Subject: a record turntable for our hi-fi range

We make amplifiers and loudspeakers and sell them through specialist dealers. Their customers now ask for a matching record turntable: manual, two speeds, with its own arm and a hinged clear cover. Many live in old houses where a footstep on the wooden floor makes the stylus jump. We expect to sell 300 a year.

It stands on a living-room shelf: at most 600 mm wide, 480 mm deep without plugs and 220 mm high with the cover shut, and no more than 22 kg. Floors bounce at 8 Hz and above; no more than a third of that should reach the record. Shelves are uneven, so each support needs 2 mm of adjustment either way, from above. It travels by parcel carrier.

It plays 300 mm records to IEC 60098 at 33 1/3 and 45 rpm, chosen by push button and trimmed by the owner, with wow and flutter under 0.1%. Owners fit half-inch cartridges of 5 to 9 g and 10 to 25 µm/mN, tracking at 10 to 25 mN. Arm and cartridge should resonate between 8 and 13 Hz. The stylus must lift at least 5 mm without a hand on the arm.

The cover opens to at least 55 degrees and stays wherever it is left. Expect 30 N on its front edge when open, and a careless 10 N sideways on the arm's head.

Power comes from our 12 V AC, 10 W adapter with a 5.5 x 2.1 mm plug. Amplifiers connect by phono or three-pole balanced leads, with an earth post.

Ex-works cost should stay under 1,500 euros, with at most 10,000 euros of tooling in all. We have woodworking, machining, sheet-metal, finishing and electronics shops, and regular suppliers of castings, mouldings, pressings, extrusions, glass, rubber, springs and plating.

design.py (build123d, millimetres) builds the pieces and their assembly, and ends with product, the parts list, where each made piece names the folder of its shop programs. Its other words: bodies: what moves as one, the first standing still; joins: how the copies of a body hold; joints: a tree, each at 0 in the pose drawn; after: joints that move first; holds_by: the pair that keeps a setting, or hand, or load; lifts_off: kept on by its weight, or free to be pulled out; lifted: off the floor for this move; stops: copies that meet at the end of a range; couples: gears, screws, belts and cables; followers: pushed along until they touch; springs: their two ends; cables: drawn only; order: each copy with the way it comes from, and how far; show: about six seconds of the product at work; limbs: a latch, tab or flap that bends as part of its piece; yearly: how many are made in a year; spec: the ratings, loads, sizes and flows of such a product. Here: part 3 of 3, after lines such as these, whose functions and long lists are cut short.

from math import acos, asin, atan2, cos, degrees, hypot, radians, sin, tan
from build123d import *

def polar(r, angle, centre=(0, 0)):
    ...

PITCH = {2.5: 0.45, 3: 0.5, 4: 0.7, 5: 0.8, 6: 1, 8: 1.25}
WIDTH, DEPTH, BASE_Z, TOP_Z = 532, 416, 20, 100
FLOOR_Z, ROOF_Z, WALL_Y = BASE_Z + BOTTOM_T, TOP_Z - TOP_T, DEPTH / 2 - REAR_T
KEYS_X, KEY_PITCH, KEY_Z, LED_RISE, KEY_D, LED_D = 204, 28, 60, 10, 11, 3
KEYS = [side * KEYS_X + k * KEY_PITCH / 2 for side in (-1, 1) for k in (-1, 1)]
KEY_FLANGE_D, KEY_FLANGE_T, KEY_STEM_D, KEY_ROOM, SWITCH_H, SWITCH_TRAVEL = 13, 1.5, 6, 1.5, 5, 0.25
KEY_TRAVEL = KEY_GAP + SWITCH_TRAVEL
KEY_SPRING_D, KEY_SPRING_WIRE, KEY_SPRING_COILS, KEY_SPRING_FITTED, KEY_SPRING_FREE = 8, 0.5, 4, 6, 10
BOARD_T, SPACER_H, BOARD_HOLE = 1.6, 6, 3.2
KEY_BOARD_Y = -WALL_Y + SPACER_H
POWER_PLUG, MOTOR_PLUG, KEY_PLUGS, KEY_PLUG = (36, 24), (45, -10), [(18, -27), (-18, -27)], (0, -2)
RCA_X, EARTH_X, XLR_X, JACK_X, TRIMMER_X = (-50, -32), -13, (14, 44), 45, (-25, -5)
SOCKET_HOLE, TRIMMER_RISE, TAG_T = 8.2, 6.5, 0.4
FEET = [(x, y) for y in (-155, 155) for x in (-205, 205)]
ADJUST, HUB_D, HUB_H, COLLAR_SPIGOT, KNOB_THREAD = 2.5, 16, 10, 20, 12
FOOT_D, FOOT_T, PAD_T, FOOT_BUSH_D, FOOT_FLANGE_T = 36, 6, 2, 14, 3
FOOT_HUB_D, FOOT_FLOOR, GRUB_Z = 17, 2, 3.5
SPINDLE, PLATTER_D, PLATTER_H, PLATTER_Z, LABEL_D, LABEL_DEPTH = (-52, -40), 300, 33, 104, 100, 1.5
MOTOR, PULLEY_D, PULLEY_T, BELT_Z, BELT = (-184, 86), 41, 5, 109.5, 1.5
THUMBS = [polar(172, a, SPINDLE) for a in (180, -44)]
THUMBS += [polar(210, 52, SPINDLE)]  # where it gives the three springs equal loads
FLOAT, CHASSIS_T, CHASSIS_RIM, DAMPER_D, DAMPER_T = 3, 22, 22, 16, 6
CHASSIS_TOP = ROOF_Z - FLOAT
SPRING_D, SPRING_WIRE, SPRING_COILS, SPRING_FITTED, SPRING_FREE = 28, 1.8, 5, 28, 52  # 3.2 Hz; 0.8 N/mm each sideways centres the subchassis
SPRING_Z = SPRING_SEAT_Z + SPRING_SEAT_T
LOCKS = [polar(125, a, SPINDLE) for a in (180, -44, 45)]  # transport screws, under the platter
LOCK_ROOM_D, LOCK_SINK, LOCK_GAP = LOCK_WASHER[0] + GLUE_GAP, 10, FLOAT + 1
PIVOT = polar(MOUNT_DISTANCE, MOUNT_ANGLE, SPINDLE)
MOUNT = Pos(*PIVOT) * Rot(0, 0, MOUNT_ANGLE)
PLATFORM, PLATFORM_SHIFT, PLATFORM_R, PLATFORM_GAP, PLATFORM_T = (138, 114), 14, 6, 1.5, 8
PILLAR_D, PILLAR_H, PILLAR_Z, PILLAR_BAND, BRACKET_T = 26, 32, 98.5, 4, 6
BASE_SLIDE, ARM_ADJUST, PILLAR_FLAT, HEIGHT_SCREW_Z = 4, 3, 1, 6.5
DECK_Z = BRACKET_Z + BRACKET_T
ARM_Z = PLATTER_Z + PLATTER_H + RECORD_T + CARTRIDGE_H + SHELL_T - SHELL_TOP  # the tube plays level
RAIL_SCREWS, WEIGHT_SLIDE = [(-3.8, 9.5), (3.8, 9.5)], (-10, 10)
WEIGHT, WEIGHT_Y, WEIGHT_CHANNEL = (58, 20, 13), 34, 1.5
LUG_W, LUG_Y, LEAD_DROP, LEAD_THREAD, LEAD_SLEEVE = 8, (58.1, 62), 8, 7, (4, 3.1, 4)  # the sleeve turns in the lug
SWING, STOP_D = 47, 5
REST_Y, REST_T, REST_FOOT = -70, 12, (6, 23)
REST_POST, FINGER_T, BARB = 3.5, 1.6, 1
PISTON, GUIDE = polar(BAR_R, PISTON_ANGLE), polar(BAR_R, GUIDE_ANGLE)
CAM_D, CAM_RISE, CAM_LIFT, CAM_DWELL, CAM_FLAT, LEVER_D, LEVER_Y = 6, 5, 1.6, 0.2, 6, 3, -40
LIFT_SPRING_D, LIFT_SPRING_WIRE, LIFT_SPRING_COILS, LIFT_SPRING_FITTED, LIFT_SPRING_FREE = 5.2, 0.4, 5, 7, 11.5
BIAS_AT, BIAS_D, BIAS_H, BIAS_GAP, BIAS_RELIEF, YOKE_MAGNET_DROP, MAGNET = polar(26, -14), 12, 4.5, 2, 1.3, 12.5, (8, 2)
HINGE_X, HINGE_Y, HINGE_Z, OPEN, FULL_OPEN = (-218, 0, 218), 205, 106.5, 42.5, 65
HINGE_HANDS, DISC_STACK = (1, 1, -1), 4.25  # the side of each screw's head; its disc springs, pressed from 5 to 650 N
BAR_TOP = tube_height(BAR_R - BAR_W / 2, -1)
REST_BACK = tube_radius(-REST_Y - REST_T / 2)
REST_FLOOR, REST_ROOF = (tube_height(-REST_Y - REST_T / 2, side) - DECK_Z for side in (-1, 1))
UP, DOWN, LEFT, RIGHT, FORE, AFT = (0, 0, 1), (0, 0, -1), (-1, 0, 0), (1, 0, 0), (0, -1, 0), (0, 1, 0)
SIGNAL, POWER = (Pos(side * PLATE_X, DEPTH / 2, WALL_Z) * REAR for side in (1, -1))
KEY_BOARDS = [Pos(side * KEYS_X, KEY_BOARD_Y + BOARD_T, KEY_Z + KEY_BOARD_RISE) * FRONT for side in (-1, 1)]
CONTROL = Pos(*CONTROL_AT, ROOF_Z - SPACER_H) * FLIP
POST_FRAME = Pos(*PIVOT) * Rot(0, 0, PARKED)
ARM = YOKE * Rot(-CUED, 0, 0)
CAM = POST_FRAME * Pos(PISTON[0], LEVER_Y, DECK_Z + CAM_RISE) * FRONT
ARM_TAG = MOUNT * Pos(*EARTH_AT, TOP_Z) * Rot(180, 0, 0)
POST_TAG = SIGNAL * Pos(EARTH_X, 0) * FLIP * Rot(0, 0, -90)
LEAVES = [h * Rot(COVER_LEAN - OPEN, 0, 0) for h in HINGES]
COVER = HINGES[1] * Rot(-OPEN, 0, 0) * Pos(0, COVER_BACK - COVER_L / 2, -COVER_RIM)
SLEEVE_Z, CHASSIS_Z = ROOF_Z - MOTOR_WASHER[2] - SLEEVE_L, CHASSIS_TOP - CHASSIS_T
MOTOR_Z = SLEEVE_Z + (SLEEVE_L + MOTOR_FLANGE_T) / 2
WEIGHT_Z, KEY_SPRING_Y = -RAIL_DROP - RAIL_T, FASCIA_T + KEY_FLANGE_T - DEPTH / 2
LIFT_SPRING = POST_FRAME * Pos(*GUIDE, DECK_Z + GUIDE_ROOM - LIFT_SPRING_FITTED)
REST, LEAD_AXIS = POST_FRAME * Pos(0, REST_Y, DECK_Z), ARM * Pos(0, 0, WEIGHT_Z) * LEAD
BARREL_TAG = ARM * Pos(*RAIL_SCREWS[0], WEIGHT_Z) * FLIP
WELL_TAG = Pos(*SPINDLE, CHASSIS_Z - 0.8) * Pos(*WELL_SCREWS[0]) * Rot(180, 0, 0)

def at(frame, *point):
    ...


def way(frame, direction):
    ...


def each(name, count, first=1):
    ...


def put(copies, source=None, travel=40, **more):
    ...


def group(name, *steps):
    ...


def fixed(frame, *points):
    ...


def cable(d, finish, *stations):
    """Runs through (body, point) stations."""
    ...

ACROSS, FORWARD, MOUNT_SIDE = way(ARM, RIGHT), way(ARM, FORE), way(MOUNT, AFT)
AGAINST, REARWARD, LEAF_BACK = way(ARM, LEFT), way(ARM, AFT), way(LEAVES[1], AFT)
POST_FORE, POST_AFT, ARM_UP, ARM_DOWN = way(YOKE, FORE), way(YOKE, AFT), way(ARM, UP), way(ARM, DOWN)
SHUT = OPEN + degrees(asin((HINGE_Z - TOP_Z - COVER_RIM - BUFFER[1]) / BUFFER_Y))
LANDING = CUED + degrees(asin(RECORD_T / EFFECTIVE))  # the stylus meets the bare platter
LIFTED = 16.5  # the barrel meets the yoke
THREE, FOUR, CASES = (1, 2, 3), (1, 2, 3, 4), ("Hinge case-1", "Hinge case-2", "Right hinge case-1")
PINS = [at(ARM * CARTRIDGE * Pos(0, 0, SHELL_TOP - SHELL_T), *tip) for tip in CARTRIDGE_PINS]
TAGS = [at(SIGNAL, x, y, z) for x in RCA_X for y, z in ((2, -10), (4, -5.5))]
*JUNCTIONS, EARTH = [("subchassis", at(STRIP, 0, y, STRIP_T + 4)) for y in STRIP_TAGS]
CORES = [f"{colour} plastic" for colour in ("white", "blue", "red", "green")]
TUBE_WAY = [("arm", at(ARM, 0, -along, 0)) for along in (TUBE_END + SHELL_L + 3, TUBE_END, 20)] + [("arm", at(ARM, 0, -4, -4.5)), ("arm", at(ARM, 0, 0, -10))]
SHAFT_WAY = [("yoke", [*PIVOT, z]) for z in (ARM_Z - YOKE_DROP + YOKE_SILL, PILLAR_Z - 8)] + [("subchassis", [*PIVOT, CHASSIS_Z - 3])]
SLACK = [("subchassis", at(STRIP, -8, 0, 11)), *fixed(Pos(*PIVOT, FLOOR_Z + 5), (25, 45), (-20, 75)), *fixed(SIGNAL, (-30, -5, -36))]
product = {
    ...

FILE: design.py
    "joins": [
        *[[panel, cheek, "glue"] for panel in ("Top plate-1", "Front wall-1", "Rear wall-1") for cheek in each("Cheek", 2)],
        ["Front wall-1", "Top plate-1", "glue"], ["Rear wall-1", "Top plate-1", "glue"],
        *[join for k in FOUR for join in ([f"Collar-{k}", "Top plate-1", "glue"], [f"Foot bush-{k}", "Bottom panel-1", "press"], [f"Foot pad-{k}", f"Foot-{k}", "glue"])],
        *[join for k in THREE for join in ([f"Hanger bush-{k}", "Top plate-1", "press"], [f"Damper-{k}", "Subchassis-1", "glue"], [f"Transport bush-{k}", "Subchassis-1", "press"])],
        # Bonded in, the washers stay clear of the slack transport screws while the subchassis floats
        *[[washer, "Top plate-1", "glue"] for washer in each("Transport washer", 3)],
        *[[part, "Start board-1", "solder"] for part in ("Switch-1", "Switch-2", "LED-1")],
        *[[part, "Speed board-1", "solder"] for part in ("Switch-3", "Switch-4", "LED-2", "LED-3")],
        ["Spindle-1", "Platter-1", "press"], ["Arm shaft-1", "Yoke-1", "press"], ["Arm tube-1", "Barrel-1", "press"], ["Headshell-1", "Arm tube-1", "clamp"],
        # Retaining compound on the outer rings; the inner ones are held by shoulder and nut
        *[[f"{part}-{k}", seat, "glue"] for k in (1, 2) for part, seat in (("Swing outer ring", "Pillar-1"), ("Tilt outer ring", "Barrel-1"))],
        # Thread lock, where a thread sets a preload or carries a turning load
        ["Shaft nut-1", "Arm shaft-1", "glue"], *[[pivot, "Yoke-1", "glue"] for pivot in each("Pivot screw", 2)],
        ["Lead nut-1", "Lead screw-1", "glue"], *[[f"Foot rod-{k}", f"Level knob-{k}", "glue"] for k in FOUR],
        # Pins, magnets and clip; the guide pin is bonded while it stands in its bore, and so runs true
        ["Cue lever-1", "Cue cam-1", "press"], ["Piston-1", "Lift bar-1", "press"], ["Guide pin-1", "Lift bar-1", "glue"],
        ["Stop pin-1", "Bracket-1", "press"], ["Magnet-1", "Yoke-1", "glue"], ["Magnet-2", "Bias dial-1", "glue"], ["Clip-1", "Bias dial-1", "snap"],
        # The cover's panels are cemented
        *[[panel, side, "glue"] for panel in ("Cover back-1", "Cover front-1", "Cover top-1") for side in each("Cover side", 2)],
        ["Cover back-1", "Cover top-1", "glue"], ["Cover front-1", "Cover top-1", "glue"], *[[f"Buffer-{k}", f"Cover side-{k}", "glue"] for k in (1, 2)],
    ],
    "joints": [
        # On its springs the subchassis also sways and tilts, within the gap round the platform
        {"name": "float", "type": "slide", "on": "plinth", "moves": "subchassis", "at": [*SPINDLE, CHASSIS_TOP], "axis": UP, "range": [-FLOAT, FLOAT]},
        {"name": "motor", "type": "hinge", "on": "plinth", "moves": "pulley", "at": [*MOTOR, BELT_Z], "axis": DOWN},
        {"name": "platter", "type": "hinge", "on": "subchassis", "moves": "platter", "at": [*SPINDLE, PLATTER_Z], "axis": DOWN, "lifts_off": True},
        # Wound down, the transport screws draw the subchassis tight against the top plate
        *[{"name": f"transport {k}", "type": "screw", "on": "subchassis", "moves": f"lock {k}", "at": [*xy, CHASSIS_Z], "axis": DOWN, "pitch": PITCH[5],
           "range": [0, 360 * (LOCK_GAP + FLOAT) / PITCH[5]], "after": {"float": FLOAT}} for k, xy in enumerate(LOCKS, 1)],
        {"name": "overhang", "type": "slide", "on": "subchassis", "moves": "base", "at": [*PIVOT, TOP_Z], "axis": way(MOUNT, LEFT), "range": [-BASE_SLIDE, BASE_SLIDE],
         "holds_by": ["Base screw-1", "Arm base-1"]},
        {"name": "arm height", "type": "slide", "on": "base", "moves": "pillar", "at": [*PIVOT, PILLAR_Z], "axis": UP, "range": [-ARM_ADJUST, ARM_ADJUST],
         "holds_by": ["Height screw-1", "Pillar-1"]},
        {"name": "swing", "type": "hinge", "on": "pillar", "moves": "yoke", "at": [*PIVOT, ARM_Z], "axis": DOWN, "range": [0, SWING]},
        {"name": "tilt", "type": "hinge", "on": "yoke", "moves": "arm", "at": [*PIVOT, ARM_Z], "axis": AGAINST, "range": [-LANDING, LIFTED],
         "after": {"swing": SWING / 2, "cue": 90}},
        {"name": "balance", "type": "slide", "on": "arm", "moves": "weight", "at": at(ARM, 0, WEIGHT_Y, WEIGHT_Z), "axis": REARWARD, "range": WEIGHT_SLIDE,
         "holds_by": ["Weight screw-1", "Rail-1"]},
        # With the weight's screw eased, one turn adds 2.6 mN of tracking force
        {"name": "tracking", "type": "hinge", "on": "arm", "moves": "lead screw", "at": at(LEAD_AXIS, 0, 0, LUG_Y[0]), "axis": REARWARD,
         "range": [-360 * end / PITCH[3] for end in WEIGHT_SLIDE[::-1]]},
        {"name": "cue", "type": "hinge", "on": "pillar", "moves": "lever", "at": at(CAM, 0, 0, 0), "axis": POST_AFT, "range": [0, 90],
         "after": {"swing": SWING / 2}},  # it is also worked with the arm in its clip
        {"name": "lift", "type": "slide", "on": "pillar", "moves": "lift", "at": at(POST_FRAME, *PISTON, BAR_TOP), "axis": UP, "range": [-CAM_LIFT, CAM_DWELL]},
        {"name": "bias", "type": "screw", "on": "pillar", "moves": "dial", "at": at(POST_FRAME, *BIAS_AT, DECK_Z), "axis": UP, "pitch": PITCH[5],
         "range": [-360 * BIAS_GAP / PITCH[5], 360 * BIAS_GAP / PITCH[5]]},
        {"name": "cover", "type": "hinge", "on": "plinth", "moves": "cover", "at": [0, HINGE_Y, HINGE_Z], "axis": LEFT, "range": [-SHUT, FULL_OPEN - OPEN],
         "holds_by": ["Friction washer-3", "Hinge leaf-2"]},  # all three hinges hold alike, each with two washers
        # In use the foot stays on the table and the plinth rises
        *[{"name": f"level {k}", "type": "screw", "on": "plinth", "moves": f"foot {k}", "at": [*xy, BASE_Z], "axis": UP, "pitch": PITCH[8],
           "range": [-360 * ADJUST / PITCH[8], 360 * ADJUST / PITCH[8]], "lifted": True} for k, xy in enumerate(FEET, 1)],
        *[{"name": f"swivel {k}", "type": "hinge", "on": f"foot {k}", "moves": f"pad {k}", "at": [*xy, PAD_T + FOOT_FLOOR], "axis": UP} for k, xy in enumerate(FEET, 1)],
        # Each raises its corner of the subchassis, and can be wound on upward until its spring is solid
        *[{"name": f"height {k}", "type": "screw", "on": "plinth", "moves": f"hanger {k}", "at": [*xy, ROOF_Z], "axis": UP, "pitch": PITCH[5],
           "range": [-360 * ADJUST / PITCH[5], 360 * ADJUST / PITCH[5]]} for k, xy in enumerate(THUMBS, 1)],
        # The keys only signal; the controller's program latches them and makes the motor's two waves
        *[{"name": name, "type": "slide", "on": "plinth", "moves": f"button {k}", "at": [x, -DEPTH / 2, KEY_Z], "axis": AFT, "range": [0, KEY_TRAVEL]}
          for k, (name, x) in enumerate(zip(("power", "start", "speed 33", "speed 45"), KEYS), 1)],
        *[{"name": f"switch {k}", "type": "slide", "on": "plinth", "moves": f"plunger {k}", "at": [x, KEY_BOARD_Y, KEY_Z], "axis": AFT, "range": [0, SWITCH_TRAVEL]}
          for k, x in enumerate(KEYS, 1)],
    ],
    "limbs": [{"name": "clip", "of": "Arm rest-1", "box": [[-REST_T, -REST_T, REST_ROOF - 2 * BARB], [REST_BACK - 2, REST_T, REST_ROOF + 2 * FINGER_T]],
               "at": at(REST, REST_BACK - 2, 0, REST_ROOF + FINGER_T / 2), "axis": POST_AFT, "range": [0, 6]}],
    "stops": [
        *[{"joint": "overhang", "at": end, "between": ["Arm base-1", "Base screw-1"]} for end in (-BASE_SLIDE, BASE_SLIDE)],
        {"joint": "float", "at": -FLOAT, "between": ["Well cap-1", "Bottom panel-1"]}, {"joint": "float", "at": FLOAT, "between": ["Subchassis-1", "Top plate-1"]},
        *[{"joint": "arm height", "at": end, "between": ["Pillar-1", "Height screw-1"]} for end in (-ARM_ADJUST, ARM_ADJUST)],
        {"joint": "swing", "at": 0, "between": ["Arm tube-1", "Arm rest-1"]}, {"joint": "swing", "at": SWING, "between": ["Yoke-1", "Stop pin-1"]},
        {"joint": "tilt", "at": LIFTED, "between": ["Barrel-1", "Yoke-1"]},
        *[{"joint": "cue", "at": end, "between": ["Cue lever-1", "Lift body-1"]} for end in (0, 90)],
        {"joint": "cover", "at": -SHUT, "between": ["Buffer-1", "Top plate-1"]}, {"joint": "cover", "at": FULL_OPEN - OPEN, "between": ["Hinge leaf-2", "Hinge case-2"]},
    ],
    "couples": [{"follows": "platter", "drive": "motor", "between": ["Platter-1", "Pulley-1"], "belt": "Belt-1"},
                {"follows": "balance", "drive": "tracking", "ratio": -PITCH[3] / 360, "between": ["Counterweight-1", "Lead screw-1"]}],
    "followers": [
        {"joint": "lift", "between": ["Piston-1", "Cue cam-1"], "toward": -1},
        {"joint": "tilt", "between": ["Arm tube-1", "Lift bar-1"], "toward": -1},  # or it lands first on the record
        {"joint": "clip", "between": ["clip", "Arm tube-1"], "toward": -1},
        *[{"joint": f"switch {k}", "between": [f"Switch plunger-{k}", f"Button-{k}"], "toward": -1} for k in FOUR],
    ],
    "springs": [
        {"copy": "Lift spring-1", "from": ["lift", at(LIFT_SPRING, 0, 0, 0)], "to": ["pillar", at(LIFT_SPRING, 0, 0, LIFT_SPRING_FITTED)]},
        *[{"copy": f"Spring-{k}", "from": [f"hanger {k}", [*xy, SPRING_Z]], "to": ["subchassis", [*xy, SPRING_Z + SPRING_FITTED]]} for k, xy in enumerate(THUMBS, 1)],
        *[{"copy": f"Button spring-{k}", "from": [f"button {k}", [x, KEY_SPRING_Y, KEY_Z]], "to": ["plinth", [x, KEY_SPRING_Y + KEY_SPRING_FITTED, KEY_Z]]} for k, x in enumerate(KEYS, 1)],
    ],
    "cables": [
        # The arm's five wires end on the tag strip, which also takes the earths of arm base and bearing well
        *[cable(0.5, core, ("arm", pin), *TUBE_WAY, *SHAFT_WAY, junction) for core, pin, junction in zip(CORES, PINS, JUNCTIONS)],
        cable(0.5, "black plastic", *[("arm", at(BARREL_TAG, *p)) for p in ((6.5, 0, TAG_T), (4, -2, 5.5), (-1, -7, 6.5))], *SHAFT_WAY, EARTH),
        cable(0.8, "black plastic", *[("base", at(ARM_TAG, 8, 0, z)) for z in (TAG_T, PLATFORM_T + 3)], ("subchassis", [*PIVOT, CHASSIS_TOP]), SHAFT_WAY[-1], EARTH),
        cable(0.8, "black plastic", *[("subchassis", at(WELL_TAG, *p)) for p in ((10, 0, TAG_T), (30, -10, 4), (130, -80, 4))], EARTH),
        # A slack four-core lead runs on to the sockets; its braid screens it, and is the earth's one way to the post
        *[cable(0.8, core, junction, *SLACK, ("plinth", tag)) for core, junction, tag in zip(CORES, JUNCTIONS, TAGS)],
        cable(3, "copper", EARTH, *SLACK, *fixed(POST_TAG, (10, 0, 14), (10, 0, TAG_T))),
        # Each XLR takes signal and return on pins 2 and 3, and the earth on pin 1
        *[cable(0.8, CORES[k], ("plinth", tag), *fixed(SIGNAL, (RCA_X[k // 2], 4, -30), (XLR_X[k // 2], 4, -34), (XLR_X[k // 2] - 2, 3.5 if k % 2 else -3.5, -21)))
          for k, tag in enumerate(TAGS)],
        *[cable(0.8, "black plastic", *fixed(POST_TAG, (10, 0, TAG_T), (10, 0, 24)), *fixed(SIGNAL, (x + 4, -4, -30), (x + 4, 0, -21))) for x in XLR_X],
        *[cable(1.2, colour, *fixed(POWER, (JACK_X + x, 0, -10), (JACK_X + x, 0, -22)), *fixed(CONTROL, (POWER_PLUG[0] + x / 2, POWER_PLUG[1], 12), (POWER_PLUG[0] + x / 2, POWER_PLUG[1], BOARD_T)))
          for x, colour in ((-2.5, "red plastic"), (2.5, "black plastic"))],
        *[cable(1.2, f"{colour} plastic", *fixed(Pos(*MOTOR), (*polar(25, a), MOTOR_Z - 18), (*polar(36, a), MOTOR_Z - 22)),
                *fixed(CONTROL, (MOTOR_PLUG[0] + x, MOTOR_PLUG[1], 16), (MOTOR_PLUG[0] + x, MOTOR_PLUG[1], BOARD_T)))
          for a, x, colour in zip((32, 36, 40, 44), (-3.75, -1.25, 1.25, 3.75), ("red", "grey", "blue", "black"))],
        # Six cores each, which end in plugs like the motor's and the supply's leads
        *[cable(3.5, "grey plastic", *fixed(board, (*KEY_PLUG, 0), (*KEY_PLUG, -9)), *fixed(Pos(0, 0, FLOOR_Z + 5), *run), *fixed(CONTROL, (*plug, 16), (*plug, BOARD_T)))
          for board, plug, run in zip(KEY_BOARDS, KEY_PLUGS, ([(-180, -135), (-165, -90), (-150, -30), (-135, 40), (-125, 85)], [(180, -135), (135, -90), (70, -30), (0, 35), (-55, 85)]))],
    ],
    "spec": {"size": [WIDTH, None, None], "grams": 20000, "volts": 12, "watts": 10, "loads": [{"joint": "cover", "newtons": 30}, {"joint": "swing", "newtons": 10}]},
    "order": [
        put("Top plate-1"), put(["Front wall-1", "Rear wall-1"], DOWN), put("Cheek-1", LEFT), put("Cheek-2", RIGHT),
        put(each("Collar", 4) + each("Hanger bush", 3) + each("Transport washer", 3), UP),
        put(each("Button spring", 4), FORE), put(each("Button", 4), FORE), put("Fascia-1", FORE), put(each("Small washer", 4), AFT), put(each("Fascia screw", 4), AFT),
        group("start board", put("Start board-1"), put(["Switch-1", "Switch plunger-1", "Switch-2", "Switch plunger-2", "LED-1"], FORE)),
        group("speed board", put("Speed board-1"), put(["Switch-3", "Switch plunger-3", "Switch-4", "Switch plunger-4", "LED-2", "LED-3"], FORE)),
        put(each("Board spacer", 4), AFT), put("@start board", AFT), put("@speed board", AFT), put(each("Board screw", 4), AFT),
        put(each("Board spacer", 4, 5), DOWN, 60), put("Control board-1", DOWN, 60), put(each("Board screw", 4, 5), DOWN, 60),
        group("signal plate", put("Signal plate-1"), put(each("Insulator", 2), AFT), put(each("Insulator", 2, 3), FORE), put(each("Phono socket", 2) + each("Balanced socket", 2), AFT),
              put([*each("Socket nut", 2), "Post tag-1"], FORE), put("Earth post-1", FORE), put([*each("Socket screw", 4), "Nut-5"], AFT), put("Earth nut-1", AFT)),
        group("power plate", put("Power plate-1"), put("Power socket-1", AFT), put("Socket nut-3", FORE)),
        put("@signal plate", AFT), put("@power plate", AFT), put(each("Plate screw", 4), AFT),
        group("motor", put(["Motor-1", "Motor shaft-1"]), put(each("Grommet", 2), UP), put(each("Motor sleeve", 2), UP)),
        put(each("Motor washer", 2), DOWN, 60), put("@motor", DOWN, 100), put(each("Motor washer", 2, 3), DOWN, 60), put(each("Motor screw", 2), DOWN, 60),
        group("base", put("Arm base-1"), put("Arm tag-1", DOWN), put("Earth screw-1", DOWN)),
        group("platform", put("Arm platform-1"), put("@base", UP), put(each("Small washer", 4, 6), UP), put(each("Base screw", 4), UP)),
        group("well cap", put("Well cap-1"), put("Well seal-1", UP)),
        group("subchassis", put("Subchassis-1"), put([*each("Transport bush", 3), "Tag strip-1"], DOWN), put(each("Strip screw", 2), DOWN),
              put([*each("Damper", 3), *each("Post", 4), "Bearing well-1"], UP, 70), put(each("Well screw", 3), UP), put("@platform", UP), put(each("Platform screw", 4), UP, 60),
              put(each("Washer", 7), DOWN), put("Well tag-1", DOWN), put(each("Nut", 4) + each("Nut", 3, 6), DOWN), put("@well cap", DOWN), put("Thrust ball-1", UP, 70)),
        *[group(f"hanger {k}", put(f"Thumb knob-{k}"), put(f"Hanger rod-{k}", DOWN), put(f"Set screw-{k + 4}", AFT)) for k in THREE],
        put("@subchassis", DOWN, 100), put(each("Transport screw", 3), UP, 50), *[put(f"@hanger {k}", UP, 80) for k in THREE],
        put(each("Spring", 3), DOWN, 60), put(each("Spring seat", 3), DOWN), put(each("Long set screw", 3), AFT, 15),
        group("wand", put("Barrel-1"), put("Arm tube-1", FORWARD), put("Barrel spacer-1", ACROSS), put(["Tilt outer ring-1", "Tilt inner ring-1"], AGAINST),
              put(["Tilt outer ring-2", "Tilt inner ring-2"], ACROSS), put("Rail-1", ARM_DOWN), put("Barrel tag-1", ARM_DOWN), put(each("Rail screw", 2), ARM_DOWN)),
        group("lift bar", put("Lift bar-1"), put("Piston-1", DOWN)),
        group("lift", put("Lift body-1"), put("Cue cam-1", POST_FORE), put("Cue lever-1", UP), put("@lift bar", UP), put("Lift spring-1", DOWN), put("Guide pin-1", DOWN)),
        group("bracket", put("Bracket-1"), put(["Bias dial-1", "Stop pin-1"], UP), put("Magnet-2", UP), put("Clip-1", ACROSS, 15), put("@lift", UP), put(each("Bracket screw", 2, 3), DOWN)),
        group("pillar", put("Pillar-1"), put(["Swing outer ring-1", "Swing inner ring-1"], UP), put(["Pillar spacer-1", "Shaft spacer-1"], UP), put("Wave washer-1", UP)),

        # The shaft nut is tightened while the compound on the upper outer ring is wet, so that the ring sets where the wave washer holds it
        group("arm", put("Yoke-1"), put("Arm shaft-1", DOWN), put("Magnet-1", ACROSS),
              put(["Swing outer ring-2", "Swing inner ring-2"], DOWN), put("@pillar", DOWN, 50), put("Shaft nut-1", DOWN),
              put("@wand", REARWARD, 220), put("Pivot screw-1", AGAINST), put("Pivot screw-2", ACROSS),
              put("@bracket", DOWN, 60), put("Long set screw-4", POST_AFT), put("Arm rest-1", ACROSS), put(each("Bracket screw", 2), DOWN),
              put(["Counterweight-1", "Lead nut-1"], ARM_DOWN), put("Lead sleeve-1", REARWARD), put("Lead screw-1", REARWARD),
              put("Small washer-5", ARM_UP, 10), put("Weight screw-1", ARM_UP, 15)),
        # The arm is wired while the plinth is open. To open it again, the feet come off their rods, and the rods wind out upward
        put("@arm", UP, 60), put("Height screw-1", MOUNT_SIDE),
        *[group(f"knob {k}", put(f"Level knob-{k}"), put(f"Foot rod-{k}", DOWN), put(f"Set screw-{k}", AFT)) for k in FOUR],
        put("Bottom panel-1", DOWN), put(each("Bottom screw", 6) + each("Foot bush", 4), DOWN), *[put(f"@knob {k}", UP, 110) for k in FOUR],
        put(each("Foot", 4), DOWN), put(each("Foot screw", 4), AFT, 12), put(each("Foot pad", 4), DOWN),
        put("Pulley-1", UP), put("Set screw-8", AFT, 25),
        group("head", put("Headshell-1"), put("Cartridge-1", ARM_DOWN), put(each("Cartridge screw", 2), ARM_UP)), put("@head", FORWARD), put("Clamp screw-1", ARM_UP),
        group("platter", put("Platter-1"), put("Spindle-1", DOWN, 60)), put("@platter", UP, 70), put("Belt-1", in_place="wound"),  # an endless belt, stretched over both
        *[group(f"hinge {k}", put(case), put(f"Hinge leaf-{k}", UP), put(each("Friction washer", 2, 2 * k - 1), FORE), put(f"Disc springs-{k}", [hand, 0, 0]), put(f"Hinge screw-{k}", [hand, 0, 0]))
          for k, case, hand in zip(THREE, CASES, HINGE_HANDS)],
        *[put(f"@hinge {k}", AFT) for k in THREE], put(each("Case screw", 6), AFT),
        group("cover", put("Cover top-1"), put("Cover side-1", LEFT), put(["Cover front-1", "Cover back-1"], RIGHT, 520), put("Cover side-2", RIGHT), put(each("Buffer", 2), way(COVER, DOWN))),
        put("@cover", way(LEAVES[1], UP), 60), put(each("Hinge plate", 3), LEAF_BACK), put(each("Cover screw", 6), LEAF_BACK),
    ],
    "show": [
        {"move": {"power": KEY_TRAVEL, "start": KEY_TRAVEL, "cover": FULL_OPEN - OPEN}, "light": True, "seconds": 0.8},
        {"move": {"power": 0, "start": 0, "motor": 900, "swing": 22}, "seconds": 1.2, "steady": True},
        {"move": {"motor": 2100, "cue": 90}, "seconds": 0.8, "steady": True},
        {"move": {"motor": 6000, "swing": 44}, "seconds": 2.6, "steady": True},
        {"move": {"motor": 6900, "cue": 0}, "seconds": 0.6, "steady": True},
        {"move": {"motor": 8100, "swing": 0}, "seconds": 1},
    ],
}
